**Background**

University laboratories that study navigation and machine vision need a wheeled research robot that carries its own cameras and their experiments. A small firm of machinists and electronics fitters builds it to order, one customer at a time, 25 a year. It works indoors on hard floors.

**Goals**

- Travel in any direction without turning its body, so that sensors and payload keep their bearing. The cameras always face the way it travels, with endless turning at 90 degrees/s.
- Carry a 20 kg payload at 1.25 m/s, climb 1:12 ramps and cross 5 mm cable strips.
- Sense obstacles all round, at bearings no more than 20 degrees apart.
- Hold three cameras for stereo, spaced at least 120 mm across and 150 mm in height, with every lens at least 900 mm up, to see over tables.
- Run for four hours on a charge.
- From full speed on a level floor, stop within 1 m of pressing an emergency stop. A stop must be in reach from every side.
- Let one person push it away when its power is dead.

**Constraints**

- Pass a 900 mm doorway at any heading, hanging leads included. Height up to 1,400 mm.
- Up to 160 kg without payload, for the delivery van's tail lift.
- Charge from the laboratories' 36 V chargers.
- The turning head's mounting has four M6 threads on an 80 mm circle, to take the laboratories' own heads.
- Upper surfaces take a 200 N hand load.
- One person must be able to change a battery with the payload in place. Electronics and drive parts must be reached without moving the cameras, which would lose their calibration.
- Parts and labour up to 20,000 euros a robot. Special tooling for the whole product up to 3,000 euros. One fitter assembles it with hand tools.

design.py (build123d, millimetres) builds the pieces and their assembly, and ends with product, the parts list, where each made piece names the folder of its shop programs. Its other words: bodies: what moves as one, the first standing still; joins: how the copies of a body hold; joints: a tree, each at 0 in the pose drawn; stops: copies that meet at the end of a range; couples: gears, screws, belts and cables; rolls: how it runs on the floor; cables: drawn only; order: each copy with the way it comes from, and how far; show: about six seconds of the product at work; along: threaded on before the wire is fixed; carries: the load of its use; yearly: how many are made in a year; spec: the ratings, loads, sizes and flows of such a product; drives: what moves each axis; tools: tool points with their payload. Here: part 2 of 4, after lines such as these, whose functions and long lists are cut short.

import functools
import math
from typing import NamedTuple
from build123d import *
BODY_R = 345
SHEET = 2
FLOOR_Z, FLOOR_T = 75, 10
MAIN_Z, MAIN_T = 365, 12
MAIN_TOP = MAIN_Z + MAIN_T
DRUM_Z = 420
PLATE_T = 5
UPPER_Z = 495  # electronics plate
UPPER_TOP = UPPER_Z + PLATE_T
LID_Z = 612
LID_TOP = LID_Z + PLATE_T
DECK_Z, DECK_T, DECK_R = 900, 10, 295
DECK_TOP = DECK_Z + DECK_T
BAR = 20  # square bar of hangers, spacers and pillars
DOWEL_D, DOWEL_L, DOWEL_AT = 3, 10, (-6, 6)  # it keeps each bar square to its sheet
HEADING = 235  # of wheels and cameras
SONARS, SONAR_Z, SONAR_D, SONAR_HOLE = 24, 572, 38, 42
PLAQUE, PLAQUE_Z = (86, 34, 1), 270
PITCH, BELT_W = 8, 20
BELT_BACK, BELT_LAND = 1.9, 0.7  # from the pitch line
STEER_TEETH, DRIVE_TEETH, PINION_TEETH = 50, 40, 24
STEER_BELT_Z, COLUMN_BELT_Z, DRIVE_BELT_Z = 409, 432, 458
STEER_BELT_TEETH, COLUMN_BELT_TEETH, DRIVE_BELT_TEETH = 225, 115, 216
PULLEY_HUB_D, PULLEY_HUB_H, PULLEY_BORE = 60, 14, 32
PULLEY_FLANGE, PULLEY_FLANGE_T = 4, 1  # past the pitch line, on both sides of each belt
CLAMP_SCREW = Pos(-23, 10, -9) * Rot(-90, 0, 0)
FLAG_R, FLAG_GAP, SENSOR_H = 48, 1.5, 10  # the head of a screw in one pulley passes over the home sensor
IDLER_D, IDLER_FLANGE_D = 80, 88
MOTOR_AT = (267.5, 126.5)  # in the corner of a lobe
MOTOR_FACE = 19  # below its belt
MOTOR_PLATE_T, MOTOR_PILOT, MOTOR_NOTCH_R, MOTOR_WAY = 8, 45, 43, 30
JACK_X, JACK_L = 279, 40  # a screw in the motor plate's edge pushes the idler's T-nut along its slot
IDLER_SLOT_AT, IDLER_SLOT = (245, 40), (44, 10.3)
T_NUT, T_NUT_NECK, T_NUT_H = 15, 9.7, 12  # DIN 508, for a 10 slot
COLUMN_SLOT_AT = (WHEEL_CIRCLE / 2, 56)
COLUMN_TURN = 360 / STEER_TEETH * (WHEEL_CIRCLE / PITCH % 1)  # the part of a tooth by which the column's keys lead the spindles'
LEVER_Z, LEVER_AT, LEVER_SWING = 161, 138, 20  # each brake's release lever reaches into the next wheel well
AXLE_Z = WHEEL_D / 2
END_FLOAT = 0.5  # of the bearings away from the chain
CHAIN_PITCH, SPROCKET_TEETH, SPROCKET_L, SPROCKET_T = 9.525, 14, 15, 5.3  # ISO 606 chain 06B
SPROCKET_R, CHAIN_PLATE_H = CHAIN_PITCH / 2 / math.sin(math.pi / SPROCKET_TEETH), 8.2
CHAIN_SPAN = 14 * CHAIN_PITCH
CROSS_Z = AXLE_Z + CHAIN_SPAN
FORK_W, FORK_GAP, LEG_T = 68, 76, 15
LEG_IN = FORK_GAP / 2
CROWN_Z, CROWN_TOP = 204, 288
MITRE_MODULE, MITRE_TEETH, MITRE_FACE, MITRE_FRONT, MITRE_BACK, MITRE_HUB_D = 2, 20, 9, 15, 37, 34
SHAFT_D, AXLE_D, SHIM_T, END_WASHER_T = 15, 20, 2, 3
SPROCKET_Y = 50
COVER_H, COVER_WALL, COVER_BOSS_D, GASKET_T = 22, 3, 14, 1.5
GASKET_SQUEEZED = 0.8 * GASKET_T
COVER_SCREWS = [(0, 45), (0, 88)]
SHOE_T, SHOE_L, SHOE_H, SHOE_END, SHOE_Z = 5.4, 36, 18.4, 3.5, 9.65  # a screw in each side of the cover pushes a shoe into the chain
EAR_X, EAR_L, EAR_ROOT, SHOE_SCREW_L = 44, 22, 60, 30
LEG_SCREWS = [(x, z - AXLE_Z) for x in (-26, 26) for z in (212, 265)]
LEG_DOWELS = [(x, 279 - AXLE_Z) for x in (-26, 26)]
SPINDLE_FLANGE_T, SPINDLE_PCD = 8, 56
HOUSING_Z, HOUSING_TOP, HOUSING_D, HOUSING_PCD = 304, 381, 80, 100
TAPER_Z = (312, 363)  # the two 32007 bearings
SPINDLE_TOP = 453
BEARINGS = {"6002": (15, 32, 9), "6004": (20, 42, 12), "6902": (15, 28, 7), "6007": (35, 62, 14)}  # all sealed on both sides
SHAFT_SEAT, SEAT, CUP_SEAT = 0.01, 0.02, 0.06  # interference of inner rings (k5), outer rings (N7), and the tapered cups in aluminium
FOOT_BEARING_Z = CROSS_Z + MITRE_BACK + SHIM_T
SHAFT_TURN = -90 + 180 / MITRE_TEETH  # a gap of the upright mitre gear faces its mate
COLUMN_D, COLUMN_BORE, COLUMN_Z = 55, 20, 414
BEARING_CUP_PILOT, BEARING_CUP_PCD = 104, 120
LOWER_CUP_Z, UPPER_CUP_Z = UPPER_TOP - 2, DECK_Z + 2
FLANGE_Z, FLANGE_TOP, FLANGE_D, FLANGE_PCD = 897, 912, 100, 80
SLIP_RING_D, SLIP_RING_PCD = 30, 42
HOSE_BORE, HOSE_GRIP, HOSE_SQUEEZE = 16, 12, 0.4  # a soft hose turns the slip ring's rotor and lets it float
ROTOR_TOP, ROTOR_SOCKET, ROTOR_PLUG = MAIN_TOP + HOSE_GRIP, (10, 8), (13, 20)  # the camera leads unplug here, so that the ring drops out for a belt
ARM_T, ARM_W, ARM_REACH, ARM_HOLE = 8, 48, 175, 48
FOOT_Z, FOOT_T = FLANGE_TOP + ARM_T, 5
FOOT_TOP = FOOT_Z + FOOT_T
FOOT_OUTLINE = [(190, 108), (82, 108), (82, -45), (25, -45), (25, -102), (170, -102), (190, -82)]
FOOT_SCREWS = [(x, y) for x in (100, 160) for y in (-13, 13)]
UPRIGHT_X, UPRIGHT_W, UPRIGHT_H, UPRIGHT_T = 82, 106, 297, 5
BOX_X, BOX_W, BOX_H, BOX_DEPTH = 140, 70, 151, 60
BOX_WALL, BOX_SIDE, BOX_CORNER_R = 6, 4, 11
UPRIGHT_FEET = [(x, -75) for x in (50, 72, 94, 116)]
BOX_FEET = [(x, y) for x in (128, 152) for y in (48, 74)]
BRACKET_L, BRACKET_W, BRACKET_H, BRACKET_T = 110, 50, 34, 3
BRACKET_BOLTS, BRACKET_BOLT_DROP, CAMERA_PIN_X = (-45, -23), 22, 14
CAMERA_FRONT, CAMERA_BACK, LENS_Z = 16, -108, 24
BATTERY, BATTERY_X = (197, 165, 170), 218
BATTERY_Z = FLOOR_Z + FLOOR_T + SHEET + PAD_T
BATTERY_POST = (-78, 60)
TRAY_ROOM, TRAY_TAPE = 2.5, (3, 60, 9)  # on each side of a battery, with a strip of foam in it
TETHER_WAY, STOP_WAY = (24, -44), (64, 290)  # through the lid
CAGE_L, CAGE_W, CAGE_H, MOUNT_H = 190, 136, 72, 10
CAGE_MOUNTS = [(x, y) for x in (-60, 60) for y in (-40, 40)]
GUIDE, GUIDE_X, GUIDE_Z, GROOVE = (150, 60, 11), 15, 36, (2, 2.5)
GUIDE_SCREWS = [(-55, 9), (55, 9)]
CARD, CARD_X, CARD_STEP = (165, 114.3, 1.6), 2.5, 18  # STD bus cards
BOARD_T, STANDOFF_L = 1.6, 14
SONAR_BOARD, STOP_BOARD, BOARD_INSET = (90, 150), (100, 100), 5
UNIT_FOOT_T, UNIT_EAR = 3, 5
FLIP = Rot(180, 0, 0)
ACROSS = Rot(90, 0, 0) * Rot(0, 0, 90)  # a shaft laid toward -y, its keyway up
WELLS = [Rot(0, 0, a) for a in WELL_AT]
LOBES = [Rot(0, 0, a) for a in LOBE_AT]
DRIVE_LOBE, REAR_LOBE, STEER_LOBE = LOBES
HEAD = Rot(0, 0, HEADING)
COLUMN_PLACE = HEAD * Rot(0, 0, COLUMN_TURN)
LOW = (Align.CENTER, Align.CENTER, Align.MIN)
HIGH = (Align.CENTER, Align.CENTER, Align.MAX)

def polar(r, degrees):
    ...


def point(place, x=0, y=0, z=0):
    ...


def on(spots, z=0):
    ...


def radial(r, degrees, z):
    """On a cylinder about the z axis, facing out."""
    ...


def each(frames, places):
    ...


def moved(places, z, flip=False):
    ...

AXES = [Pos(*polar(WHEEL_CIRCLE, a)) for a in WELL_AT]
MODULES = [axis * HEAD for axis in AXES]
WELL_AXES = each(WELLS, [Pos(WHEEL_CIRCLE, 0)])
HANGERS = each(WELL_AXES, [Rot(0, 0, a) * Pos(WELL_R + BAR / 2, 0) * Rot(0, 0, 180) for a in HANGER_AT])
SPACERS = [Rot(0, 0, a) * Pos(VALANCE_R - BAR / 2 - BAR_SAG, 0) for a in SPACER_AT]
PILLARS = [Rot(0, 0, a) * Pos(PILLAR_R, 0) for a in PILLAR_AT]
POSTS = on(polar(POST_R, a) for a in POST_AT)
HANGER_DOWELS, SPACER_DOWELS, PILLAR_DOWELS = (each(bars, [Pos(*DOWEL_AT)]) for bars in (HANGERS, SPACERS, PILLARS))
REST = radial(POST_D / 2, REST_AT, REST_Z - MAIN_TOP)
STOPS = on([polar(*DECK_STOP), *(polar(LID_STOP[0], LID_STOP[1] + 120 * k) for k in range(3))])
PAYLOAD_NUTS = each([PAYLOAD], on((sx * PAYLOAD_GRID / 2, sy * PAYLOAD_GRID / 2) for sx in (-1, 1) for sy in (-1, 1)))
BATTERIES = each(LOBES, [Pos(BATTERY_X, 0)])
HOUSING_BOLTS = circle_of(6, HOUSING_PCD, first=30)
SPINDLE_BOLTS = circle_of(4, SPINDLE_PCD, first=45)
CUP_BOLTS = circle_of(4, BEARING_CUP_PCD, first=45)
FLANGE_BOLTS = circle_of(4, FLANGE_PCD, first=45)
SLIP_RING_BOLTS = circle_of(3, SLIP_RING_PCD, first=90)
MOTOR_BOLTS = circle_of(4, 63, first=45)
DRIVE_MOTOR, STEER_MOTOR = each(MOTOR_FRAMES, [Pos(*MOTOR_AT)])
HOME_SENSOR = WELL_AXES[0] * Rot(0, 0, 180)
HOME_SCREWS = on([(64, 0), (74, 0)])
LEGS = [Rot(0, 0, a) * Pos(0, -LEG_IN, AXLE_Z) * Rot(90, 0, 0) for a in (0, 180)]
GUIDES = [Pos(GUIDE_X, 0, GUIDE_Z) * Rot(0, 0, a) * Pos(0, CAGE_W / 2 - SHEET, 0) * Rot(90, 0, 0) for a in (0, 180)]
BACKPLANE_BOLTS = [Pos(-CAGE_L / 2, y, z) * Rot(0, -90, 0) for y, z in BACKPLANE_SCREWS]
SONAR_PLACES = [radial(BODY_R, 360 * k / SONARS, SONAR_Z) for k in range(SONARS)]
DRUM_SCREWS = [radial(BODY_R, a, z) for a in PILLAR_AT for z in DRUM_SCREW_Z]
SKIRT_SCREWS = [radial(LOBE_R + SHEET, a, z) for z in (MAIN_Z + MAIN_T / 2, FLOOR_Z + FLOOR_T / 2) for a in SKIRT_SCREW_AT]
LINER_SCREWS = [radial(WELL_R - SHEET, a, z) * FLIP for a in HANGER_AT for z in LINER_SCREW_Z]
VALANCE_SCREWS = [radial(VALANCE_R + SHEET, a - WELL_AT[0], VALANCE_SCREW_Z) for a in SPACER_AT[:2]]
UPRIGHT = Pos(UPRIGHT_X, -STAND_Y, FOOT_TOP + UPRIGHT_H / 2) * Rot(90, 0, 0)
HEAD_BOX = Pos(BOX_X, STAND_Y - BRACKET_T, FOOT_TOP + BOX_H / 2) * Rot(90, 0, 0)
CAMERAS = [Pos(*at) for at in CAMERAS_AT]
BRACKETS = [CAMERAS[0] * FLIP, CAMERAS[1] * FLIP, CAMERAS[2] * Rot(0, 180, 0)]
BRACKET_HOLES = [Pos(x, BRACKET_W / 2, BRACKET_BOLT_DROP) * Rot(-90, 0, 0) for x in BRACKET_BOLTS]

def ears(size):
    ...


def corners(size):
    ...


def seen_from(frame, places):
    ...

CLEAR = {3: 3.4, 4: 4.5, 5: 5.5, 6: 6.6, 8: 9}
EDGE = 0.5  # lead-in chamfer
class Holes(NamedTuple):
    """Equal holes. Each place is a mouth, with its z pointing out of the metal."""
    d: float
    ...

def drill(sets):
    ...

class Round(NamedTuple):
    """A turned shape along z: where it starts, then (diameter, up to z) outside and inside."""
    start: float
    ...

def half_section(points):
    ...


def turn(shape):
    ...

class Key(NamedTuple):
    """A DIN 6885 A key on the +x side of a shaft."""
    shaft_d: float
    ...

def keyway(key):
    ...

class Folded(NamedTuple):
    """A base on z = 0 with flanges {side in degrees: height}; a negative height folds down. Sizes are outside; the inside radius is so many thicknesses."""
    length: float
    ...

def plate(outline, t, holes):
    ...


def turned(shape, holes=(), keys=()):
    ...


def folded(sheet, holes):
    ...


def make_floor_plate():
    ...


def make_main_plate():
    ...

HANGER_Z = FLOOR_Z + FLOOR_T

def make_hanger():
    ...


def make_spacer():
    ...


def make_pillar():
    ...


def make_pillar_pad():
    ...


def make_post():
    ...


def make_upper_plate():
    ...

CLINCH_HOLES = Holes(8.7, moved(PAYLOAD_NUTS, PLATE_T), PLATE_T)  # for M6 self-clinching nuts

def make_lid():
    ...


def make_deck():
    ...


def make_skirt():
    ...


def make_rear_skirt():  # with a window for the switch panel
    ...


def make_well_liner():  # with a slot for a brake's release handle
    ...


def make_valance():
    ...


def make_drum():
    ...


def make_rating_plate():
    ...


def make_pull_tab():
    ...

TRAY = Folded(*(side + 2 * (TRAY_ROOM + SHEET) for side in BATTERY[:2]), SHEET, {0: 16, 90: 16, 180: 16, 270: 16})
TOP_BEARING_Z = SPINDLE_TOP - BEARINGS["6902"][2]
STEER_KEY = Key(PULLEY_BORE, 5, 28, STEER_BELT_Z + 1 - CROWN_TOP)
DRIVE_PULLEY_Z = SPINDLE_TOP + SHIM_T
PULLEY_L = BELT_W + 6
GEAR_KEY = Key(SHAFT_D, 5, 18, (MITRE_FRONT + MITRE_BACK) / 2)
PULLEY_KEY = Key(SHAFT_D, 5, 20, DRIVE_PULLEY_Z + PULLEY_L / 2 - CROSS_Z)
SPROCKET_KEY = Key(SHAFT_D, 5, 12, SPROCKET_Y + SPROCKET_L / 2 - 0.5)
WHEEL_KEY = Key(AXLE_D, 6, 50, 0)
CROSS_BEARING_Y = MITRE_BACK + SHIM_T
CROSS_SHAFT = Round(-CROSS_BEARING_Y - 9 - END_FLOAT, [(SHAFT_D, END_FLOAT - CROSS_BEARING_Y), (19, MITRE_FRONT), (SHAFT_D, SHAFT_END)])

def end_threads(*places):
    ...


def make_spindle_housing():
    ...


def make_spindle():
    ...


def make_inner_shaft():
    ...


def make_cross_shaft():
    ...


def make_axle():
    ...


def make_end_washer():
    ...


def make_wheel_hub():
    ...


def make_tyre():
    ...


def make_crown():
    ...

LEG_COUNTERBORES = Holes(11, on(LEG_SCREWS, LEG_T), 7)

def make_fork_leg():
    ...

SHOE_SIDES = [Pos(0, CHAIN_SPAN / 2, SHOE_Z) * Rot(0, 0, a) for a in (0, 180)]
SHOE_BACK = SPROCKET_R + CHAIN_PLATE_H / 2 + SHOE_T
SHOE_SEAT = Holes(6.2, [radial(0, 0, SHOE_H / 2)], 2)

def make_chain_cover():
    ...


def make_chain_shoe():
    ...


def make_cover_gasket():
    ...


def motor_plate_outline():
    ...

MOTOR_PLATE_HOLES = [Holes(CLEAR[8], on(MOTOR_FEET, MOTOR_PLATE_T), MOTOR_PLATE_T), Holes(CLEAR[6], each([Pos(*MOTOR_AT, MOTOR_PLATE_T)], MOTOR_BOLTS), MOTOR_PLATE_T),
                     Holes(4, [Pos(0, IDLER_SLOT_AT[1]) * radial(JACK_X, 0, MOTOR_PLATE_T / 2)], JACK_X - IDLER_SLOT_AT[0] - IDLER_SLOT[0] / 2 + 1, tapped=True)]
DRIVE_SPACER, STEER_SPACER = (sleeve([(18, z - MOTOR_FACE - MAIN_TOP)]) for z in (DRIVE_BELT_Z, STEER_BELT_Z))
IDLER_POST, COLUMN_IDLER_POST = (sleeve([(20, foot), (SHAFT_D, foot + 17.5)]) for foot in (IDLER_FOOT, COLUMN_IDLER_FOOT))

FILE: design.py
IDLER_ROLLER = Round(-3, [(IDLER_FLANGE_D, -1), (IDLER_D, BELT_W + 1), (IDLER_FLANGE_D, BELT_W + 3)], [(28, 1), (32 - SEAT, BELT_W + 3)], 0.3)  # it hangs on two 6002 by its shoulder


def make_motor_plate():
    return plate(motor_plate_outline(), MOTOR_PLATE_T, MOTOR_PLATE_HOLES)


def make_drive_spacer():
    return turned(DRIVE_SPACER)


def make_steering_spacer():
    return turned(STEER_SPACER)


def make_idler_post():
    return turned(IDLER_POST)


def make_column_idler_post():
    return turned(COLUMN_IDLER_POST)


def make_idler_roller():
    return turned(IDLER_ROLLER)


# ================================================================ column and head
COLUMN_PULLEY_TOP = COLUMN_BELT_Z + BELT_W + 2
LOWER_BEARING_Z, UPPER_BEARING_Z = LOWER_CUP_Z + 4, FLANGE_Z - BEARINGS["6007"][2]  # the upper stands 1 off its shoulder, for the sawn lengths between them
COLUMN_TOP = FLANGE_TOP + 10
# The ends carry the pulley, two 6007 bearings, the flange and a KMK 6 nut
COLUMN = Round(0, [(d, z - COLUMN_Z) for d, z in [(PULLEY_BORE, COLUMN_PULLEY_TOP), (35 + SHAFT_SEAT, LOWER_BEARING_Z + 14), (42, LOWER_BEARING_Z + 18), (COLUMN_D, UPPER_BEARING_Z - 4),
                                                  (42, UPPER_BEARING_Z), (35, FLANGE_Z - 0.5), (32, FLANGE_TOP - 0.5), (27.8, FLANGE_TOP + 2), (30, COLUMN_TOP)]], [(COLUMN_BORE, COLUMN_TOP - COLUMN_Z)], 0.3)
COLUMN_THREAD = (30, 1.5, FLANGE_TOP + 2 - COLUMN_Z, COLUMN_TOP - COLUMN_Z)
FLANGE_KEY = Key(32, 5, 12, (FLANGE_Z + FLANGE_TOP) / 2 - 0.5 - COLUMN_Z)
COLUMN_KEY = STEER_KEY._replace(z=COLUMN_BELT_Z + 1 - COLUMN_Z)
BEARING_CUP = Round(0, [(BEARING_CUP_PILOT, 2), (136, 13), (76, 20)], [(56, 4), (62 - SEAT, 20)])  # for a 6007
BEARING_CUP_HOLES = [Holes(6, moved(CUP_BOLTS, 13), 11, tapped=True)]
HEAD_FLANGE = Round(0, [(42, 7), (FLANGE_D, FLANGE_TOP - FLANGE_Z)], [(32.02, FLANGE_TOP - FLANGE_Z)])
HEAD_FLANGE_HOLES = [Holes(6, each([Rot(0, 0, -COLUMN_TURN)], moved(FLANGE_BOLTS, HEAD_FLANGE.end)), 8, tapped=True)]


def make_column():
    return turned(COLUMN, keys=[COLUMN_KEY, FLANGE_KEY])


def make_bearing_cup():
    return turned(BEARING_CUP, BEARING_CUP_HOLES)


def make_head_flange():
    with BuildPart() as flange:
        turn(HEAD_FLANGE)
        keyway(FLANGE_KEY)
        drill(HEAD_FLANGE_HOLES)
    return flange.part


def head_arm_outline():
    with BuildSketch() as outline:
        Circle(FLANGE_D / 2)
        Rectangle(ARM_REACH, ARM_W, align=(Align.MIN, Align.CENTER))
        fillet([v for v in outline.vertices() if abs(v.Y) > 1], 8)
        Circle(ARM_HOLE / 2, mode=Mode.SUBTRACT)
    return outline.sketch


HEAD_ARM_HOLES = [Holes(CLEAR[6], moved(FLANGE_BOLTS, ARM_T), ARM_T), Holes(6, on(FOOT_SCREWS, ARM_T), ARM_T, tapped=True)]


def make_head_arm():
    return plate(head_arm_outline(), ARM_T, HEAD_ARM_HOLES)


def head_foot_outline():
    with BuildSketch() as outline:
        Polygon(*FOOT_OUTLINE, align=None)
        fillet(outline.vertices(), 5)
        with Locations(*FOOT_SCREWS, *UPRIGHT_FEET, *BOX_FEET):
            Circle(CLEAR[6] / 2, mode=Mode.SUBTRACT)
    return outline.sketch


def make_head_foot():
    return plate(head_foot_outline(), FOOT_T, [])


def stand_holes(frame, t, feet, bolts):
    return [Holes(CLEAR[6], seen_from(frame, moved(on(feet), FOOT_TOP, flip=True)), t), Holes(CLEAR[5], seen_from(frame, bolts), t)]


UPRIGHT_SHEET = Folded(UPRIGHT_W, UPRIGHT_H, UPRIGHT_T, {180: 28, 270: -42}, 1.5)
UPRIGHT_HOLES = stand_holes(UPRIGHT, UPRIGHT_T, UPRIGHT_FEET, moved(each(BRACKETS[:2], BRACKET_HOLES), 0, flip=True))
BOX_HOLES = stand_holes(HEAD_BOX, BOX_WALL, BOX_FEET, moved(each(BRACKETS[2:], BRACKET_HOLES), -BRACKET_T))
BRACKET_SHEET = Folded(BRACKET_L, BRACKET_W, BRACKET_T, {90: BRACKET_H})
# The camera takes a 1/4-20 tripod screw and a pin; the wide hole lets it be aimed before the bolts are drawn tight
CAMERA_BRACKET_HOLES = [Holes(6.8, [Pos(0, 0, BRACKET_T)], BRACKET_T), Holes(4.2, on([(-CAMERA_PIN_X, 0), (CAMERA_PIN_X, 0)], BRACKET_T), BRACKET_T),
                        Holes(CLEAR[5], BRACKET_HOLES[:1], BRACKET_T), Holes(7, BRACKET_HOLES[1:], BRACKET_T)]


def make_upright():
    return folded(UPRIGHT_SHEET, UPRIGHT_HOLES)


def box_pocket():
    with BuildSketch() as pocket:
        RectangleRounded(BOX_W - 2 * BOX_SIDE, BOX_H - 2 * BOX_WALL, BOX_CORNER_R)
    return pocket.sketch


def make_head_box():
    with BuildPart() as box:
        Box(BOX_W, BOX_H, BOX_DEPTH, align=LOW)
        extrude(Plane.XY.offset(BOX_WALL) * box_pocket(), BOX_DEPTH, mode=Mode.SUBTRACT)
        drill(BOX_HOLES)
    return box.part


def make_camera_bracket():
    return folded(BRACKET_SHEET, CAMERA_BRACKET_HOLES)


# ================================================================ card cage and boards
CAGE_SHEET = Folded(CAGE_L, CAGE_W, SHEET, {180: CAGE_H, 90: CAGE_H, 270: CAGE_H})
GUIDE_BOLTS = moved(each(GUIDES, on(GUIDE_SCREWS)), -SHEET, flip=True)
CAGE_HOLES = [Holes(CLEAR[4], on(CAGE_MOUNTS, SHEET) + GUIDE_BOLTS, SHEET), Holes(CLEAR[3], BACKPLANE_BOLTS, SHEET)]
GUIDE_HOLES = [Holes(4, on(GUIDE_SCREWS, GUIDE[2]), GUIDE[2], tapped=True)]
GROOVES_AT = (-CARD_STEP, 0, CARD_STEP)


def make_card_cage():
    return folded(CAGE_SHEET, CAGE_HOLES)


def make_card_guide():
    with BuildPart() as guide:
        Box(*GUIDE, align=LOW)
        with Locations(*[(0, y, GUIDE[2]) for y in GROOVES_AT]):
            Box(GUIDE[0], *GROOVE, align=HIGH, mode=Mode.SUBTRACT)
        drill(GUIDE_HOLES)
    return guide.part


def board(size):
    with BuildPart() as bare:
        Box(*size, BOARD_T, align=LOW)
        drill([Holes(3.2, moved(corners(size), BOARD_T), BOARD_T)])
    return bare.part


def make_sonar_board():
    return board(SONAR_BOARD)


def make_stop_board():
    return board(STOP_BOARD)


# ================================================================ belts and chain
def pitch_r(teeth):
    return teeth * PITCH / 2 / math.pi


class Loop:
    """The pitch line round wheels (centre, radius), anticlockwise. A negative radius runs on the belt's back."""

    def __init__(self, wheels):
        self.wheels = wheels
        pairs = list(zip(wheels, wheels[1:] + wheels[:1]))
        self.leaving = [math.atan2((b - a).Y, (b - a).X) + math.asin((ra - rb) / (b - a).length) for (a, ra), (b, rb) in pairs]
        self.spans = [math.sqrt((b - a).length ** 2 - (ra - rb) ** 2) for (a, ra), (b, rb) in pairs]
        self.wraps = [((self.leaving[k] - self.leaving[k - 1]) * math.copysign(1, r)) % math.tau * abs(r) for k, (_, r) in enumerate(wheels)]
        self.length = sum(self.spans) + sum(self.wraps)

    def on_wheel(self, k, heading, out=0):
        centre, r = self.wheels[k]
        return centre + Vector(math.sin(heading), -math.cos(heading)) * (r + out)

    def at(self, s, out=0):
        """The point s along from where the line meets the first wheel."""
        s %= self.length
        for k, (_, r) in enumerate(self.wheels):
            if s <= self.wraps[k]:
                return self.on_wheel(k, self.leaving[k - 1] + s / r, out)
            s -= self.wraps[k]
            if s <= self.spans[k] + 1e-6:
                return self.on_wheel(k, self.leaving[k], out) + Vector(math.cos(self.leaving[k]), math.sin(self.leaving[k])) * s
            s -= self.spans[k]

    def first_tooth(self, groove, pitch):
        """Where a tooth lies, if the first wheel has a groove at that angle."""
        return (math.radians(groove + 90) - self.leaving[-1]) % math.tau * self.wheels[0][1] % pitch

    def groove(self, k, tooth):
        """The angle of a groove of wheel k."""
        ahead = (tooth - sum(self.wraps[:k]) - sum(self.spans[:k])) % PITCH
        return math.degrees(self.leaving[k - 1] + ahead / self.wheels[k][1]) - 90

    def area(self, out):
        with BuildSketch() as inside:
            with BuildLine():
                for k, (_, r) in enumerate(self.wheels):
                    ThreePointArc(*[self.on_wheel(k, self.leaving[k - 1] + f * self.wraps[k] / r, out) for f in (0, 0.5, 1)])
                    Line(self.on_wheel(k, self.leaving[k], out), self.on_wheel((k + 1) % len(self.wheels), self.leaving[k], out))
            make_face()
        return inside.sketch


def taut(wheels_at, teeth):
    """Slides the idler along its slot until a belt of so many teeth is tight."""
    slack, tight = IDLER_SLOT[0] / 2, -IDLER_SLOT[0] / 2
    for _ in range(40):
        shift = (slack + tight) / 2
        slack, tight = (shift, tight) if Loop(wheels_at(shift)).length < teeth * PITCH else (slack, shift)
    return Loop(wheels_at(shift))


IDLER_BACK = -(IDLER_D / 2 + BELT_BACK)


def main_loop(first, teeth, belt_teeth):
    """Spindle, idler, pinion, then the other two spindles."""
    spindles = [(AXES[(first + k) % 3].position, pitch_r(teeth)) for k in range(3)]
    lobe = LOBES[first]
    return taut(lambda shift: [spindles[0], (point(lobe, IDLER_SLOT_AT[0] + shift, IDLER_SLOT_AT[1]), IDLER_BACK), (point(lobe, *MOTOR_AT), pitch_r(PINION_TEETH)), *spindles[1:]], belt_teeth)


DRIVE_LOOP = main_loop(0, DRIVE_TEETH, DRIVE_BELT_TEETH)
STEER_LOOP = main_loop(2, STEER_TEETH, STEER_BELT_TEETH)
COLUMN_LOOP = taut(lambda shift: [(AXES[2].position, pitch_r(STEER_TEETH)), (point(WELLS[2], COLUMN_SLOT_AT[0], COLUMN_SLOT_AT[1] + shift), IDLER_BACK), (Vector(), pitch_r(STEER_TEETH))], COLUMN_BELT_TEETH)
DRIVE_TOOTH = DRIVE_LOOP.first_tooth(HEADING + SHAFT_TURN, PITCH)
STEER_TOOTH, COLUMN_TOOTH = (loop.first_tooth(HEADING, PITCH) for loop in (STEER_LOOP, COLUMN_LOOP))
IDLERS = [Pos(loop.wheels[1][0] + Vector(0, 0, z)) for loop, z in ((DRIVE_LOOP, DRIVE_BELT_Z), (STEER_LOOP, STEER_BELT_Z), (COLUMN_LOOP, COLUMN_BELT_Z))]
DRIVE_OUTPUT = Pos(DRIVE_MOTOR.position) * Rot(0, 0, DRIVE_LOOP.groove(2, DRIVE_TOOTH))
STEER_OUTPUT = Pos(STEER_MOTOR.position) * Rot(0, 0, STEER_LOOP.groove(2, STEER_TOOTH))
COLUMN_PULLEY = COLUMN_PLACE * Pos(0, 0, COLUMN_BELT_Z)


def make_belt(loop, tooth):
    with BuildPart() as belt:
        with BuildSketch():
            add(loop.area(BELT_BACK))
            add(loop.area(-BELT_LAND), mode=Mode.SUBTRACT)
            with Locations(*[loop.at(tooth + k * PITCH, -BELT_LAND - 0.5) for k in range(round(loop.length / PITCH))]):
                Circle(2.4)
        extrude(amount=BELT_W)
    return belt.part


def pulley_teeth(teeth, z):
    with BuildSketch(Plane.XY.offset(z)) as wheel:
        Circle(pitch_r(teeth) - BELT_LAND)
        with PolarLocations(pitch_r(teeth) - BELT_LAND - 0.5, teeth):
            Circle(3, mode=Mode.SUBTRACT)
    return wheel.sketch


def pulley_flanges(teeth, belt_z=0):
    with Locations((0, 0, belt_z - 1 - PULLEY_FLANGE_T / 2), (0, 0, belt_z + BELT_W + 1 + PULLEY_FLANGE_T / 2)):
        Cylinder(pitch_r(teeth) + PULLEY_FLANGE, PULLEY_FLANGE_T)


def make_clamp_pulley(*belts_z):
    """z = 0 is the lowest belt's lower edge. The key carries the torque; a screw draws the slit hub shut and takes out its play."""
    face = belts_z[-1] + BELT_W + 4
    with BuildPart() as pulley:
        turn(Round(-2 - PULLEY_HUB_H, [(PULLEY_HUB_D, -2)]))
        extrude(pulley_teeth(STEER_TEETH, -2), face)
        for z in belts_z:
            pulley_flanges(STEER_TEETH, z)
        with Locations((0, 0, 8)):
            Cylinder(54, face, align=LOW, mode=Mode.SUBTRACT)
            Cylinder(24, face - 10, align=LOW)
        drill([Holes(PULLEY_BORE, [Pos(0, 0, -2 - PULLEY_HUB_H) * FLIP], face + PULLEY_HUB_H, sink=PULLEY_BORE + 2 * EDGE)])
        keyway(STEER_KEY)
        with Locations((0, 0, -2)):
            Box(PULLEY_HUB_D, 2, PULLEY_HUB_H, align=(Align.MAX, Align.CENTER, Align.MAX), mode=Mode.SUBTRACT)
            Box(PULLEY_HUB_D, PULLEY_HUB_D, 1, align=(Align.MAX, Align.CENTER, Align.MAX), mode=Mode.SUBTRACT)
        drill([Holes(9, [CLAMP_SCREW * Pos(0, 0, 20)], 20), Holes(CLEAR[5], [CLAMP_SCREW], 10), Holes(5, [CLAMP_SCREW], 35), Holes(5, [Pos(0, FLAG_R, -2) * FLIP], 10)])
    return pulley.part


def make_keyed_pulley(teeth):
    with BuildPart() as pulley:
        extrude(pulley_teeth(teeth, -3), PULLEY_L)
        pulley_flanges(teeth)
        drill([Holes(SHAFT_D, [Pos(0, 0, -3) * FLIP], PULLEY_L, sink=SHAFT_D + 2 * EDGE)])
        keyway(PULLEY_KEY)
    return pulley.part


def make_sprocket():
    with BuildPart() as sprocket:
        with BuildSketch(Plane.XY.offset(SPROCKET_L)):
            Circle(SPROCKET_R + 1.8)
            for r, seat in ((SPROCKET_R, 3.25), (SPROCKET_R + 2.8, 4.3)):
                with PolarLocations(r, SPROCKET_TEETH, start_angle=90):
                    Circle(seat, mode=Mode.SUBTRACT)
        extrude(amount=-SPROCKET_T)
        Cylinder(12, SPROCKET_L, align=LOW)
        drill([Holes(SHAFT_D, [FLIP], SPROCKET_L, sink=SHAFT_D + 2 * EDGE)])
        keyway(SPROCKET_KEY)
    return sprocket.part


def make_chain():
    """Along x from the axle to the cross shaft, its middle plane at z = 0."""
    half = SPROCKET_TEETH // 2
    up = [Vector(*polar(SPROCKET_R, 90 + 180 * k / half)) for k in range(half)] + [Vector(CHAIN_PITCH * k, -SPROCKET_R) for k in range(round(CHAIN_SPAN / CHAIN_PITCH))]
    pins = up + [Vector(CHAIN_SPAN, 0) - p for p in up]
    links = [Pos((a + b) / 2) * Rot(0, 0, math.degrees(math.atan2((b - a).Y, (b - a).X))) for a, b in zip(pins, pins[1:] + pins[:1])]
    with BuildPart() as chain:
        for first, z in ((0, 2.9), (1, 4.1)):
            with BuildSketch(Plane.XY.offset(z), Plane.XY.offset(-z - 1.2)):
                with Locations(*links[first::2]):
                    SlotCenterToCenter(CHAIN_PITCH, CHAIN_PLATE_H - 0.6 * first)
            extrude(amount=1.2)
        with Locations(*pins):
            Cylinder(6.35 / 2, 5.8)
    return chain.part


def make_mitre_gear():
    """The apex of its pitch cone is the origin."""
    m, r = MITRE_MODULE, MITRE_MODULE * MITRE_TEETH / 2
    cone, slant = r * math.sqrt(2), math.sqrt(0.5)
    toe = 1 - MITRE_FACE / cone
    base = cone * math.cos(math.radians(20))
    involute = lambda at: math.tan(a := math.acos(min(base / at, 1))) - a
    flank = [(at, (math.pi * m / 2 - 0.2) / 2 / cone + involute(cone) - involute(at)) for at in (cone - 1.6 * m, cone - 0.8 * m, cone, cone + m / 2, cone + m)]
    side = [(at * math.cos(a) - cone, at * math.sin(a)) for at, a in flank]
    root = (r - 1.25 * m * slant, r + 1.25 * m * slant)
    with BuildPart() as tooth:
        for size in (toe, 0.995):
            with BuildSketch(Plane((r * size, 0, r * size), (1, 0, -1), (1, 0, 1))):
                Polygon(*[(x * size, -y * size) for x, y in side], *[(x * size, y * size) for x, y in side[::-1]], align=None)
        loft()
    with BuildPart() as gear:
        revolve(half_section([(SHAFT_D / 2, MITRE_FRONT + EDGE), (SHAFT_D / 2 + EDGE, MITRE_FRONT), (root[0] * MITRE_FRONT / root[1], MITRE_FRONT), root,
                              (MITRE_HUB_D / 2, 2 * r - MITRE_HUB_D / 2), (MITRE_HUB_D / 2, MITRE_BACK), (SHAFT_D / 2, MITRE_BACK)]), Axis.Z)
        with PolarLocations(0, MITRE_TEETH):
            add(tooth.part)
        keyway(GEAR_KEY)
        drill([Holes(5, [GEAR_SCREW * Pos(0, 0, 2)], 10.5)])
    return gear.part


GEAR_SCREW = radial(SHAFT_D / 2 + 8, 90, 30)


# ================================================================ standard parts
def socket(af, top, depth):
    with BuildSketch(Plane.XY.offset(top)) as hexagon:
        RegularPolygon(af / 2, 6, major_radius=False)
    extrude(hexagon.sketch, -depth, mode=Mode.SUBTRACT)


@functools.cache
def make_screw(kind, d, length):
    tip = [(0, -length), (d / 2 - 0.5, -length), (d / 2, 0.5 - length)]
    if kind == "ISO4762":
        r, top, af = {3: 2.75, 4: 3.5, 5: 4.25, 6: 5, 8: 6.5}[d], d, {3: 2.5, 4: 3, 5: 4, 6: 5, 8: 6}[d]
        head = [(d / 2, 0), (r, 0), (r, 0.9 * d), (0.9 * r, d)]
    elif kind == "ISO7380":
        r, top, af = {3: 2.85, 4: 3.8, 5: 4.75, 6: 5.25, 6.35: 5.5}[d], 0.55 * d, {3: 2, 4: 2.5, 5: 3, 6: 4, 6.35: 4}[d]
        head = [(d / 2, 0), (r, 0), (r, 0.15 * top), (0.9 * r, 0.4 * top), (0.7 * r, 0.75 * top), (0.48 * r, top)]
    elif kind == "ISO10642":
        top, af, head = 0, {6: 4, 8: 5}[d], [(d / 2, -0.62 * d), (1.12 * d, 0)]
    else:
        top, af, head = 0, d / 2, [(d / 2, 0)]
    with BuildPart() as screw:
        revolve(half_section([*tip, *head, (0, top)]), Axis.Z)
        socket(af, top, 0.4 * d)
    return screw.part


def make_hex_screw(d, length):
    """ISO 4017, threaded up to its head."""
    af, top = {4: (7, 2.8), 6: (10, 4)}[d]
    with BuildPart() as screw:
        turn(Round(-length, [(d, 0.5)]))
        with BuildSketch():
            RegularPolygon(af / 2, 6, major_radius=False)
        extrude(amount=top)
    return screw.part


def ring(bore, d, t, edge=0):
    return turned(Round(0, [(d, t)], [(bore, t)], edge))


@functools.cache
def make_nut(d, af=None, t=None):
    af, t = (af, t) if af else {5: (8, 4.7), 6: (10, 5.2), 8: (13, 6.8)}[d]
    with BuildPart() as nut:
        with BuildSketch():
            RegularPolygon(af / 2, 6, major_radius=False)
            Circle(d / 2, mode=Mode.SUBTRACT)
        extrude(amount=t)
    return nut.part


@functools.cache
def make_insert_nut(d):
    af, t, ring_t = {5: (8, 4.7, 1.5), 6: (10, 5.2, 1.8)}[d]
    with BuildPart() as nut:
        add(make_nut(d))
        turn(Round(t, [(0.94 * af, t + ring_t)], [(d, t + ring_t)], 0))
    return nut.part


def make_lock_nut(thread, d, t):
    with BuildPart() as nut:
        turn(Round(0, [(d - 8, 1), (d, t)], [(thread, t)], 0.3))
        with PolarLocations(d / 2, 4):
            Box(4, 5, 3 * t, mode=Mode.SUBTRACT)
    return nut.part


def make_t_nut():
    """Its shoulders bear on z = 0, and its slot runs along x."""
    with BuildPart() as nut:
        Box(T_NUT, T_NUT, T_NUT_H / 2, align=HIGH)
        Box(T_NUT, T_NUT_NECK, T_NUT_H / 2, align=LOW)
        Cylinder(4, T_NUT_H, mode=Mode.SUBTRACT)
    return nut.part


def make_key(key):
    with BuildPart() as piece:
        with BuildSketch():
            SlotOverall(key.length, key.width)
        extrude(amount=key.width)
    return piece.part


@functools.cache
def make_bearing(name):
    """Inner ring, and outer ring with its balls and seals."""
    bore, d, t = BEARINGS[name]
    inner, outer = bore + 0.32 * (d - bore), d - 0.26 * (d - bore)
    with BuildPart() as outer_ring:
        turn(Round(0, [(d, t)], [(inner + 0.2, t)]))
        with Locations((0, 0, 0), (0, 0, t)):
            Cylinder(outer / 2, 1.2, mode=Mode.SUBTRACT)
    return ring(bore, inner, t, EDGE), outer_ring.part


def make_taper_bearing():
    """32007: the cone with its rollers, wide face on z = 0, and the cup."""
    with BuildPart() as cone:
        revolve(half_section([(18.5, 0), (25, 0), (25, 2), (28.6, 3), (28.6, 4), (24.9, 17), (22, 17), (22, 18), (18.5, 18), (17.5, 17), (17.5, 1)]), Axis.Z)
    with BuildPart() as cup:
        revolve(half_section([(28.65, 4), (30.5, 4), (31, 4.5), (31, 17), (30, 18), (24.67, 18)]), Axis.Z)
    return cone.part, cup.part


def make_lip_seal():
    with BuildPart() as seal:
        revolve(half_section([(21, 5), (23, 0), (30.5, 0), (31, 0.5), (31, 7), (29.5, 7), (29.5, 1.5), (24.5, 1.5), (23.5, 6), (21, 6)]), Axis.Z)
    return seal.part


# ================================================================ bought units
GEARHEAD_D = 75
OUTPUT_KEY = Key(SHAFT_D, 5, 20, MOTOR_FACE + BELT_W / 2)
OUTPUT_END = MOTOR_FACE - 3 + PULLEY_L - 0.5
DRIVE_STACK, STEER_STACK = (80, 175, 32, 24), (95, 125, 32, 24)  # lengths of gearhead, motor, brake and encoder
DRIVE_MOTOR_D, STEER_MOTOR_D, BRAKE_D, ENCODER_D = 80, 63, 70, 52


def make_gearhead(stack):
    with BuildPart() as case:
        turn(Round(-stack[0], [(GEARHEAD_D, 0), (MOTOR_PILOT, 4)], [(8.2, 6 - stack[0]), (56, -24), (20.1, 4)]))
        drill([Holes(6, MOTOR_BOLTS, 14)])
    return case.part


def make_output_shaft(stack):
    """With the planet carriers."""
    return turned(Round(20 - stack[0], [(55, -24.2), (20, MOTOR_FACE - 3), (SHAFT_D, OUTPUT_END)]), end_threads(Pos(0, 0, OUTPUT_END)), [OUTPUT_KEY])


OUTLET_AT, OUTLET_R, OUTLET_H = {"motor": 320, "brake": 204, "encoder": 185}, 46, 14


def outlet(kind, r, z):
    """The socket for a lead, which leaves upward."""
    with Locations(radial(r - 3, OUTLET_AT[kind], z)):
        Box(OUTLET_H, 12, OUTLET_R + 8 - r, align=LOW)


def make_stator(stack, d):
    """Case, magnets and brushes."""
    low = -stack[0] - stack[1]
    with BuildPart() as case:
        turn(Round(low, [(d, -stack[0])], [(8.1, low + 10), (0.66 * d, -stack[0] - 10), (8.1, -stack[0])]))
        outlet("motor", d / 2, low + 20)
    return case.part


def make_rotor(stack, d):
    """Sun pinion, armature, commutator and the tail for brake and encoder."""
    low = -stack[0] - stack[1]
    return turned(Round(6 - sum(stack), [(8, low + 10.2), (24, low + 32), (0.66 * d - 1, -stack[0] - 16), (14, -stack[0] - 10.2), (8, 19.5 - stack[0])]))


def make_end_unit(kind, d, top, length):
    with BuildPart() as case:
        turn(Round(top - length, [(d, top)]))
        drill([Holes(8.2, [Pos(0, 0, top)], length - 4 * (kind == "encoder"))])
        outlet(kind, d / 2, top - length / 2)
    return case.part


LEVER_R, LEVER_W, LEVER_T, LEVER_RING = 42, 12, 9, (40, 52)
HANDLE_SEAT = radial(LEVER_R, 0, 0)


def make_brake(stack, frame):
    """With the room in which its release lever swings."""
    with BuildPart() as case:
        add(make_end_unit("brake", BRAKE_D, -sum(stack[:2]), stack[2]))
        with BuildSketch(Plane.XY.offset(LEVER_Z - frame.position.Z)):
            Circle(LEVER_RING[1] / 2 + 0.1)
            with PolarLocations(LEVER_RING[0] / 2, 3, LEVER_AT, LEVER_SWING, endpoint=True):
                Rectangle(LEVER_R, LEVER_W + 0.04, align=(Align.MIN, Align.CENTER))
            Circle(LEVER_RING[0] / 2 - 0.05, mode=Mode.SUBTRACT)
        extrude(amount=LEVER_T / 2 + 0.05, both=True, mode=Mode.SUBTRACT)
    return case.part


def make_brake_lever():
    # Its ring lifts the brake's armature on ramps and latches at their top
    with BuildPart() as lever:
        Cylinder(LEVER_RING[1] / 2, LEVER_T)
        Box(LEVER_R, LEVER_W, LEVER_T, align=(Align.MIN, Align.CENTER, Align.CENTER))
        Cylinder(LEVER_RING[0] / 2, LEVER_T, mode=Mode.SUBTRACT)
        drill([Holes(6, [HANDLE_SEAT], 13)])
    return lever.part


def make_battery():
    with BuildPart() as battery:
        Box(*BATTERY, align=LOW)
        fillet(battery.edges().filter_by(Axis.Z), 5)
        for side in (-1, 1):
            with Locations((BATTERY_POST[0] - 5, side * (BATTERY_POST[1] + 5), BATTERY[2])):
                Box(44, 44, 12, align=HIGH, mode=Mode.SUBTRACT)
            with Locations((BATTERY_POST[0], side * BATTERY_POST[1], BATTERY[2])):
                Cylinder(8, 12, align=HIGH)
    return battery.part


def make_unit(size, terminals, ribs=0):
    """A cased unit on a foot with two ears; terminals are (x, y, length) sockets on top."""
    with BuildPart() as unit:
        Box(*size[:2], UNIT_FOOT_T, align=LOW)
        Box(size[0], size[1] - 4 * UNIT_EAR, size[2], align=LOW)
        for x, y, length in terminals:
            with Locations((x, y, size[2])):
                Box(10, length, TERMINAL_H, align=LOW)
        if ribs:
            with Locations((0, 0, size[2])), GridLocations(6, 0, ribs, 1):
                Box(3, size[1], 8, mode=Mode.SUBTRACT)
        drill([Holes(CLEAR[4], moved(ears(size), UNIT_FOOT_T), UNIT_FOOT_T)])
    return unit.part


TERMINAL_H = 6
AMPLIFIER_TERMINALS = [(28, -28, 22), (-28, -28, 22), (-28, 30, 30)]  # motor, supply, command
CONVERTER_TERMINALS = [(-22, -28, 18), (-22, 24, 30)]  # in, out
CONTACTOR_TERMINALS = [(-10, -11, 12), (-10, 11, 12), (12, 0, 14)]  # in, out, coil
POWER_BLOCK_TERMINALS = [(s * 8, y, 18) for y in (-13, 13) for s in (1, -1)]  # minus in and out, plus in and out


def make_card():
    with BuildPart() as card:
        Box(*CARD)
        with Locations((-5, 0, CARD[2] / 2)), GridLocations(32, 22, 4, 4):
            Box(22, 9, 4, align=LOW)
        with Locations((CARD[0] / 2 - 6, 0, CARD[2] / 2)):
            Box(12, 96, 9, align=LOW)
    return card.part


def make_backplane():
    """In the cage's frame, on four threaded posts."""
    wall = SHEET - CAGE_L / 2
    with BuildPart() as backplane:
        with Locations((wall + 6, 0, GUIDE_Z)):
            Box(BOARD_T, 120, 60, align=(Align.MIN, Align.CENTER, Align.CENTER))
        with Locations(*moved(BACKPLANE_BOLTS, -SHEET)):
            Cylinder(3, 6, align=HIGH)
        for y in GROOVES_AT:
            with Locations((wall + 6 + BOARD_T, 0, GUIDE_Z + y)):
                Box(13, 120, 9, align=(Align.MIN, Align.CENTER, Align.CENTER))
            with Locations((CARD_X, 0, GUIDE_Z + y)):
                Box(*CARD[:2], CARD[2] - 0.04, mode=Mode.SUBTRACT)
        drill([Holes(3, moved(BACKPLANE_BOLTS, -SHEET), 6 + BOARD_T)])
    return backplane.part


def make_rubber_mount():
    return turned(Round(-PLATE_T, [(4, 0), (15, MOUNT_H)], edge=0.3), [Holes(4, [Pos(0, 0, MOUNT_H)], 7)])


def make_grommet(hole, t):
    """Its lips grip a plate that lies under z = 0; the small size grips its one cable too."""
    return turned(Round(-t - 1.5, [(hole + 1.4, -t), (hole + 0.2, 0), (hole + 4, 1.5)], [(hole - 7, 1.5)], 0))


def make_gland():
    with BuildPart() as gland:
        turn(Round(-8, [(12, 5.5), (16.7, 17), (14, 22)], [(6.6, 22)], 0.3))
        add(make_nut(12, 15, 3.5))
    return gland.part


def make_sonar_sleeve():
    """A barb holds it behind the drum; it grips the transducer, which stops on its seat."""
    return turned(Round(-10, [(SONAR_HOLE, -4.5), (SONAR_HOLE + 1.4, -2.7), (SONAR_HOLE + 0.2, 0), (SONAR_HOLE + 3, 1)], [(SONAR_D - 4, -8), (SONAR_D - 0.5, 1)], 0))


def make_transducer():
    with BuildPart() as can:
        turn(Round(-8, [(SONAR_D, 0.5)]))
        with Locations((0, 0, 0.5)):  # the grille lies inside a rolled rim
            Cone(SONAR_D / 2 - 3.5, SONAR_D / 2 - 1.5, 0.6, align=HIGH, mode=Mode.SUBTRACT)
        with Locations((0, 0, -8)):
            Box(6, 10, 4, align=HIGH)
    return can.part


def make_camera():
    with BuildPart() as camera:
        with Locations((CAMERA_FRONT, 0, LENS_Z)):
            Box(CAMERA_FRONT - CAMERA_BACK, 44, 32, align=(Align.MAX, Align.CENTER, Align.CENTER))
        fillet(camera.edges().filter_by(Axis.X), 3)
        with Locations((CAMERA_FRONT - 2, 0, 0)):
            Box(56, 30, 8, align=(Align.MAX, Align.CENTER, Align.MIN))
        with Locations((-CAMERA_PIN_X, 0, 0)):
            Cylinder(2, BRACKET_T, align=HIGH)
        drill([Holes(6.35, [FLIP], 8), Holes(25.4, [LENS_MOUNT], 17.5), Holes(10, [CAMERA_SOCKET], 8)])  # 1/4-20 foot, C mount
    return camera.part


LENS_MOUNT = Pos(CAMERA_FRONT, 0, LENS_Z) * Rot(0, 90, 0)
CAMERA_SOCKET = Pos(CAMERA_BACK, 0, LENS_Z - 4) * Rot(0, -90, 0)
PLUG_L = 30


def make_lens():
    with BuildPart() as lens:
        turn(Round(-4, [(25.4, 0), (32, 10), (38, 24), (35, 28), (42, 46), (40, 50), (44, 70)]))
        with Locations((0, 0, 70)):
            Cone(13, 20, 7, align=HIGH, mode=Mode.SUBTRACT)
        with Locations((0, 0, 37)), PolarLocations(21, 24):  # the focusing ring's grip
            Cylinder(0.9, 18, mode=Mode.SUBTRACT)
    return lens.part


def make_panel_part(hole, front, back):
    """Goes in from the front of a panel at z = 0; front is (diameter, up to z) and back its depth."""
    return turned(Round(-back, [(hole - 2, -10), (hole, 0), *front], edge=0.3))


def make_breaker():
    with BuildPart() as breaker:
        with Locations((0, 0, -SHEET)):
            Box(36, 19, 40, align=HIGH)
        turn(Round(-SHEET, [(12, 8), (6, 18), (10, 23)], edge=0.3))
    return breaker.part


def make_slip_ring():
    """Stator, with its flange under z = 0, and rotor."""
    with BuildPart() as stator:
        turn(Round(-40, [(SLIP_RING_D, -3), (52, 0), (SLIP_RING_D, MAIN_T)]))
        drill([Holes(14.1, [Pos(0, 0, MAIN_T)], 46), Holes(CLEAR[4], SLIP_RING_BOLTS, 3)])
    return stator.part, turned(Round(-33.8, [(14, MAIN_T + 0.2), (HOSE_BORE + HOSE_SQUEEZE, ROTOR_TOP - MAIN_Z)]), [Holes(ROTOR_SOCKET[0], [Pos(0, 0, ROTOR_TOP - MAIN_Z)], ROTOR_SOCKET[1])])


VIDEO_PLUG_L, SADDLE_DROP = 34, 4.5

def make_video_plug():
    """BNC, in its socket's frame."""
    return turned(Round(5, [(14.5, 20), (9, VIDEO_PLUG_L)]), [Holes(10, [Pos(0, 0, 5) * FLIP], 11)])


def make_cable_saddle():
    """The lead runs along x."""
    with BuildPart() as saddle:
        Box(19, 19, 1.5, align=HIGH)
        Box(6, 9, SADDLE_DROP + 4, align=HIGH)
        drill([Holes(4.2, [radial(3, 0, -SADDLE_DROP)], 6)])
    return saddle.part


def make_home_sensor():
    with BuildPart() as sensor:
        with Locations((41, 0, 0)):
            Box(40, 16, SENSOR_H, align=(Align.MIN, Align.CENTER, Align.MIN))
        drill([Holes(CLEAR[4], moved(HOME_SCREWS, SENSOR_H), SENSOR_H)])
    return sensor.part


CONNECTOR, CONNECTOR_AT = (96, 38, 15), (303, 452)
CLIPS_AT = [(328.5, 533), (329, 446), (323, 446), (259, 512)]
CLIP_H, TETHER_D = 9, 5
TETHER_R = BODY_R + 7


def stuck_on(sketch, height):
    """A pad on the drum: z = 0 is the drum's face and x points down."""
    extrude(Plane.XY.offset(-3) * sketch, height + 3)
    with Locations(Pos(0, 0, -BODY_R) * Rot(0, 90, 0)):
        Cylinder(BODY_R, 200, mode=Mode.SUBTRACT)


def make_cable_clip():
    with BuildSketch() as pad:
        RectangleRounded(28, 28, 3)
    with BuildPart() as clip:
        stuck_on(pad.sketch, 2)
        with GridLocations(22, 22, 2, 2):
            Cone(3, 2, CLIP_H, align=LOW)
    return clip.part


def make_connector_holder():
    with BuildSketch() as pad:
        RectangleRounded(CONNECTOR[1] + 8, 44, 3)
        with Locations((-40, -2)):
            SlotOverall(66, 18, rotation=-32)
    with BuildPart() as holder:
        stuck_on(pad.sketch, 2)
        with GridLocations(CONNECTOR[1] + 3, 0, 2, 1):
            Box(3, 30, CONNECTOR[2] + 2, align=LOW)
    return holder.part


def make_connector():
    """Two mated 25 pin hoods."""
    half, w = CONNECTOR[0] / 2, CONNECTOR[1] / 2
    side = [(7, -half), (w, -half + 22), (w, half - 22), (7, half)]
    with BuildPart() as hoods:
        with BuildSketch():
            Polygon(*side, *[(-x, -y) for x, y in side], align=None)
        extrude(amount=CONNECTOR[2])
        with Locations((0, 0, CONNECTOR[2])):
            Box(2 * w, 3, 4, mode=Mode.SUBTRACT)
    return hoods.part


# ================================================================ assembly
def cap(d, length):
    return make_screw("ISO4762", d, length)


def button(d, length):
    return make_screw("ISO7380", d, length)


def sunk(d, length):
    return make_screw("ISO10642", d, length)


def grub(d, length):
    return make_screw("ISO4026", d, length)


def put(piece, places):
    return [place * piece for place in places]


SHAFTS = each(MODULES, [Pos(0, 0, CROSS_Z) * Rot(0, 0, SHAFT_TURN)])
CROSSES = each(MODULES, [Pos(0, 0, CROSS_Z) * ACROSS])
AXLES = each(MODULES, [Pos(0, 0, AXLE_Z) * ACROSS])
COVERS = each(MODULES, [LEGS[0] * Pos(0, 0, LEG_T)])
OUTPUTS = [DRIVE_OUTPUT, STEER_OUTPUT]
STEER_PULLEYS = moved(MODULES, STEER_BELT_Z)
TAPERS = each(MODULES, [Pos(0, 0, TAPER_Z[0]), Pos(0, 0, TAPER_Z[1] + 18) * FLIP])
SHAFT_ENDS = (moved(AXLES + CROSSES, SPROCKET_Y + SPROCKET_L) + moved(AXLES, END_FLOAT - SPROCKET_Y, flip=True)
              + moved(SHAFTS, DRIVE_PULLEY_Z + PULLEY_L - CROSS_Z) + moved(OUTPUTS, MOTOR_FACE - 3 + PULLEY_L) + moved(CROSSES, CROSS_SHAFT.start, flip=True))
SHIMS = moved(SHAFTS + CROSSES, MITRE_BACK) + moved(CROSSES, CROSS_BEARING_Y + 9) + moved(SHAFTS, SPINDLE_TOP - CROSS_Z)
SMALL_BEARINGS = moved(SHAFTS, FOOT_BEARING_Z - CROSS_Z) + moved(CROSSES, CROSS_BEARING_Y) + moved(CROSSES, -CROSS_BEARING_Y - 9)
AXLE_BEARINGS = moved(AXLES, LEG_IN) + moved(AXLES, END_FLOAT - LEG_IN, flip=True)
IDLER_BEARINGS = each(IDLERS, [Pos(0, 0, 1), Pos(0, 0, 10)])
T_NUTS = [IDLERS[0] * DRIVE_LOBE * Pos(0, 0, -MOTOR_FACE), IDLERS[1] * STEER_LOBE * Pos(0, 0, -MOTOR_FACE), IDLERS[2] * WELLS[2] * Rot(0, 0, 90) * Pos(0, 0, MAIN_Z - COLUMN_BELT_Z)]
JACK_SCREWS = each(T_NUTS[:2], [radial(T_NUT / 2 + JACK_L, 0, MOTOR_PLATE_T / 2)])
LEVERS = each([DRIVE_LOBE, STEER_LOBE], [Pos(*MOTOR_AT, LEVER_Z) * Rot(0, 0, LEVER_AT)])
SHOES = each(moved(COVERS, GASKET_SQUEEZED), SHOE_SIDES)
SHOE_SCREWS = each(SHOES, [radial(SHOE_BACK - SHOE_SEAT.depth + SHOE_SCREW_L, 0, 0)])
PILLAR_PADS = each(PILLARS, [radial(BAR / 2, 0, UPPER_TOP) * Rot(0, 0, 90)])
TRAY_TAPES = each(BATTERIES, [Rot(0, 0, side) * Pos(TRAY.reach(side) - SHEET - TRAY_TAPE[0] / 2, 0, BATTERY_Z + TRAY_TAPE[2] / 2) for side in TRAY.flanges])
REST_SCREWS = each(moved(POSTS, MAIN_TOP), [REST])
SKIRT_SCREW_PLACES = each(LOBES, SKIRT_SCREWS)
PULL_TAB_AT = SKIRT_SCREW_PLACES[1]
SKIRT_SCREW_PLACES[1] = PULL_TAB_AT * Pos(0, 0, SHEET)
STAND_BOLTS = each([HEAD], each(BRACKETS[:2], moved(BRACKET_HOLES, -BRACKET_T, flip=True)) + each(BRACKETS[2:], BRACKET_HOLES))
CAMERA_PLACES = each([HEAD], CAMERAS)
STOP_BUTTONS = [STOPS[0] * Pos(0, 0, DECK_TOP), *moved(STOPS[1:], LID_TOP)]
STOP_RUN = Vector(STOP_WAY) - STOPS[0].position
SADDLES = [Pos(STOPS[0].position + STOP_RUN * share) * Pos(0, 0, DECK_Z) * Rot(0, 0, math.degrees(math.atan2(STOP_RUN.Y, STOP_RUN.X))) for share in (0.4, 0.8)]
CONNECTOR_PLACE = radial(BODY_R, *CONNECTOR_AT)

if __name__ == "__main__":
    cone, cup = make_taper_bearing()
    slip_stator, slip_rotor = make_slip_ring()
    card = make_card()
    assembly = Compound(children=[
        Pos(0, 0, MAIN_Z) * make_main_plate(),  # Main plate-1
        Pos(0, 0, FLOOR_Z) * make_floor_plate(),  # Floor plate-1
        *put(make_hanger(), moved(HANGERS, HANGER_Z)),  # Hanger
        *put(cap(8, 25), moved(HANGERS, MAIN_TOP) + moved(HANGERS, FLOOR_Z, flip=True)),  # Hanger screw
        *put(turned(Round(0, [(DOWEL_D, DOWEL_L)], edge=0.3)), moved(moved(HANGER_DOWELS, MAIN_Z) + moved(SPACER_DOWELS, MAIN_TOP) + moved(PILLAR_DOWELS, UPPER_TOP), -DOWEL_L / 2)),  # Bar dowel
        *put(make_well_liner(), moved(WELL_AXES, FLOOR_Z)),  # Well liner
        *put(button(5, 12), moved(each(WELL_AXES, LINER_SCREWS), 0.06)),  # Liner screw
        *put(make_spacer(), moved(SPACERS, MAIN_TOP)),  # Spacer
        *put(cap(6, 25), moved(SPACERS, MAIN_Z, flip=True)),  # Spacer screw
        *put(make_valance(), moved(WELLS, MAIN_TOP)),  # Valance
        *put(button(5, 12), each(WELLS, VALANCE_SCREWS)),  # Valance screw
        *put(make_skirt(), moved([DRIVE_LOBE, STEER_LOBE], FLOOR_Z)),  # Skirt
        REAR_LOBE * Pos(0, 0, FLOOR_Z) * make_rear_skirt(),  # Rear skirt-1
        *put(button(5, 12), SKIRT_SCREW_PLACES),  # Skirt screw
        PULL_TAB_AT * make_pull_tab(),  # Pull tab-1
        DRIVE_LOBE * Pos(0, 0, PLAQUE_Z - PLAQUE[1] / 2) * make_rating_plate(),  # Rating plate-1
        Pos(0, 0, UPPER_Z) * make_upper_plate(),  # Upper plate-1
        *put(cap(6, 16), moved(SPACERS, UPPER_TOP) + moved(PILLARS, UPPER_Z, flip=True)),  # Upper plate screw
        *put(make_pillar(), moved(PILLARS, UPPER_TOP)),  # Pillar
        *put(make_pillar_pad(), PILLAR_PADS),  # Pillar pad
        Pos(0, 0, DRUM_Z) * make_drum(),  # Drum-1
        *put(button(5, 12), DRUM_SCREWS),  # Drum screw
        *put(make_sonar_sleeve(), SONAR_PLACES),  # Sonar sleeve
        *put(make_transducer(), SONAR_PLACES),  # Transducer
        Pos(0, 0, LID_Z) * make_lid(),  # Lid-1
        *put(sunk(6, 16), moved(PILLARS, LID_TOP)),  # Lid screw
        *put(turned(Round(-0.9, [(CLINCH_HOLES.d, 0), (11, 4)], [(6, 4)], 0)), moved(PAYLOAD_NUTS, LID_Z, flip=True)),  # Payload nut
        *put(make_post(), moved(POSTS, MAIN_TOP)),  # Post
        *put(cap(8, 25), moved(POSTS, MAIN_Z, flip=True)),  # Post screw
        *put(turned(Round(-10, [(5, 0), (10, 7.5), (20, 11.5)])), REST_SCREWS),  # Rest screw
        Pos(0, 0, DECK_Z) * make_deck(),  # Deck-1
        *put(sunk(8, 25), moved(POSTS, DECK_TOP)),  # Deck screw

        *put(make_spindle_housing(), moved(WELL_AXES, HOUSING_Z)),  # Spindle housing
        *put(cap(8, 25), each(WELL_AXES, moved(HOUSING_BOLTS, MAIN_TOP))),  # Housing screw
        *put(make_lip_seal(), moved(AXES, HOUSING_Z)),  # Lip seal
        *put(cone, TAPERS),  # Spindle bearing cone
        *put(cup, TAPERS),  # Spindle bearing cup
        *put(make_spindle(), moved(MODULES, CROWN_TOP)),  # Spindle
        *put(make_lock_nut(35, 52, 11), moved(MODULES, HOUSING_TOP)),  # Spindle nut
        *put(make_hex_screw(6, 20), each(MODULES, moved(SPINDLE_BOLTS, CROWN_TOP + SPINDLE_FLANGE_T))),  # Spindle screw
        *put(make_crown(), moved(MODULES, CROWN_Z)),  # Crown
        *put(make_fork_leg(), each(MODULES, LEGS)),  # Fork leg
        *put(cap(6, 20), each(MODULES, each(LEGS, on(LEG_SCREWS, LEG_T - LEG_COUNTERBORES.depth)))),  # Leg screw
        *put(turned(Round(0, [(6, 20)])), each(MODULES, each(LEGS, on(LEG_DOWELS, -8)))),  # Leg dowel
        *put(make_inner_shaft(), SHAFTS),  # Inner shaft
        *put(make_cross_shaft(), CROSSES),  # Cross shaft
        *put(make_axle(), AXLES),  # Axle
        *put(make_mitre_gear(), SHAFTS + CROSSES),  # Mitre gear
        *put(make_key(GEAR_KEY), each(SHAFTS + CROSSES, [GEAR_KEY.place])),  # Gear key
        *put(grub(5, 8), each(SHAFTS + CROSSES, [GEAR_SCREW])),  # Gear screw
        *put(ring(SHAFT_D, 21, SHIM_T), SHIMS),  # Shim
        *put(make_bearing("6002")[0], SMALL_BEARINGS),  # Shaft bearing inner
        *put(make_bearing("6002")[1], SMALL_BEARINGS),  # Shaft bearing outer
        *put(make_bearing("6902")[0], moved(MODULES, TOP_BEARING_Z)),  # Top bearing inner
        *put(make_bearing("6902")[1], moved(MODULES, TOP_BEARING_Z)),  # Top bearing outer
        *put(make_bearing("6004")[0], AXLE_BEARINGS),  # Axle bearing inner
        *put(make_bearing("6004")[1], AXLE_BEARINGS),  # Axle bearing outer
        *put(make_wheel_hub(), AXLES),  # Wheel hub
        *put(make_tyre(), AXLES),  # Tyre
        *put(make_key(WHEEL_KEY), each(AXLES, [WHEEL_KEY.place])),  # Wheel key
        *put(make_sprocket(), moved(AXLES + CROSSES, SPROCKET_Y)),  # Sprocket
        *put(make_key(SPROCKET_KEY), each(AXLES + CROSSES, [SPROCKET_KEY.place])),  # Sprocket key
        *put(make_chain(), moved(AXLES, SPROCKET_Y + SPROCKET_L - SPROCKET_T / 2)),  # Chain
        *put(make_end_washer(), SHAFT_ENDS),  # End washer
        *put(button(6, 16), moved(SHAFT_ENDS, END_WASHER_T)),  # End screw
        *put(make_cover_gasket(), COVERS),  # Cover gasket
        *put(make_chain_cover(), moved(COVERS, GASKET_SQUEEZED)),  # Chain cover
        *put(button(5, 35), each(COVERS, on(COVER_SCREWS, GASKET_SQUEEZED + COVER_H))),  # Cover screw
        *put(make_chain_shoe(), each(SHOES, [Pos(SHOE_BACK, 0, -SHOE_H / 2)])),  # Chain shoe
        *put(grub(6, SHOE_SCREW_L), SHOE_SCREWS),  # Shoe screw
        *put(make_nut(6, 10, 3), each(SHOES, [radial(EAR_X, 0, 0)])),  # Shoe nut

        *put(make_clamp_pulley(0), STEER_PULLEYS[:2] + [COLUMN_PULLEY]),  # Steering pulley
        STEER_PULLEYS[2] * make_clamp_pulley(0, COLUMN_BELT_Z - STEER_BELT_Z),  # Twin pulley-1
        *put(make_key(STEER_KEY), each(MODULES, [Pos(0, 0, CROWN_TOP) * STEER_KEY.place]) + [COLUMN_PLACE * Pos(0, 0, COLUMN_Z) * COLUMN_KEY.place]),  # Steering key
        *put(cap(5, 25), each(STEER_PULLEYS + [COLUMN_PULLEY], [CLAMP_SCREW])),  # Clamp screw
        MODULES[0] * Pos(0, FLAG_R, MAIN_TOP + SENSOR_H + FLAG_GAP + 5) * FLIP * cap(5, 25),  # Home flag screw-1
        STEER_PULLEYS[0] * Pos(0, FLAG_R, -2) * FLIP * make_nut(5),  # Home flag nut-1
        HOME_SENSOR * Pos(0, 0, MAIN_TOP) * make_home_sensor(),  # Home sensor-1
        *put(button(4, 20), each([HOME_SENSOR], moved(HOME_SCREWS, MAIN_TOP + SENSOR_H))),  # Sensor screw
        *put(make_keyed_pulley(DRIVE_TEETH), moved(SHAFTS, DRIVE_BELT_Z - CROSS_Z)),  # Drive pulley
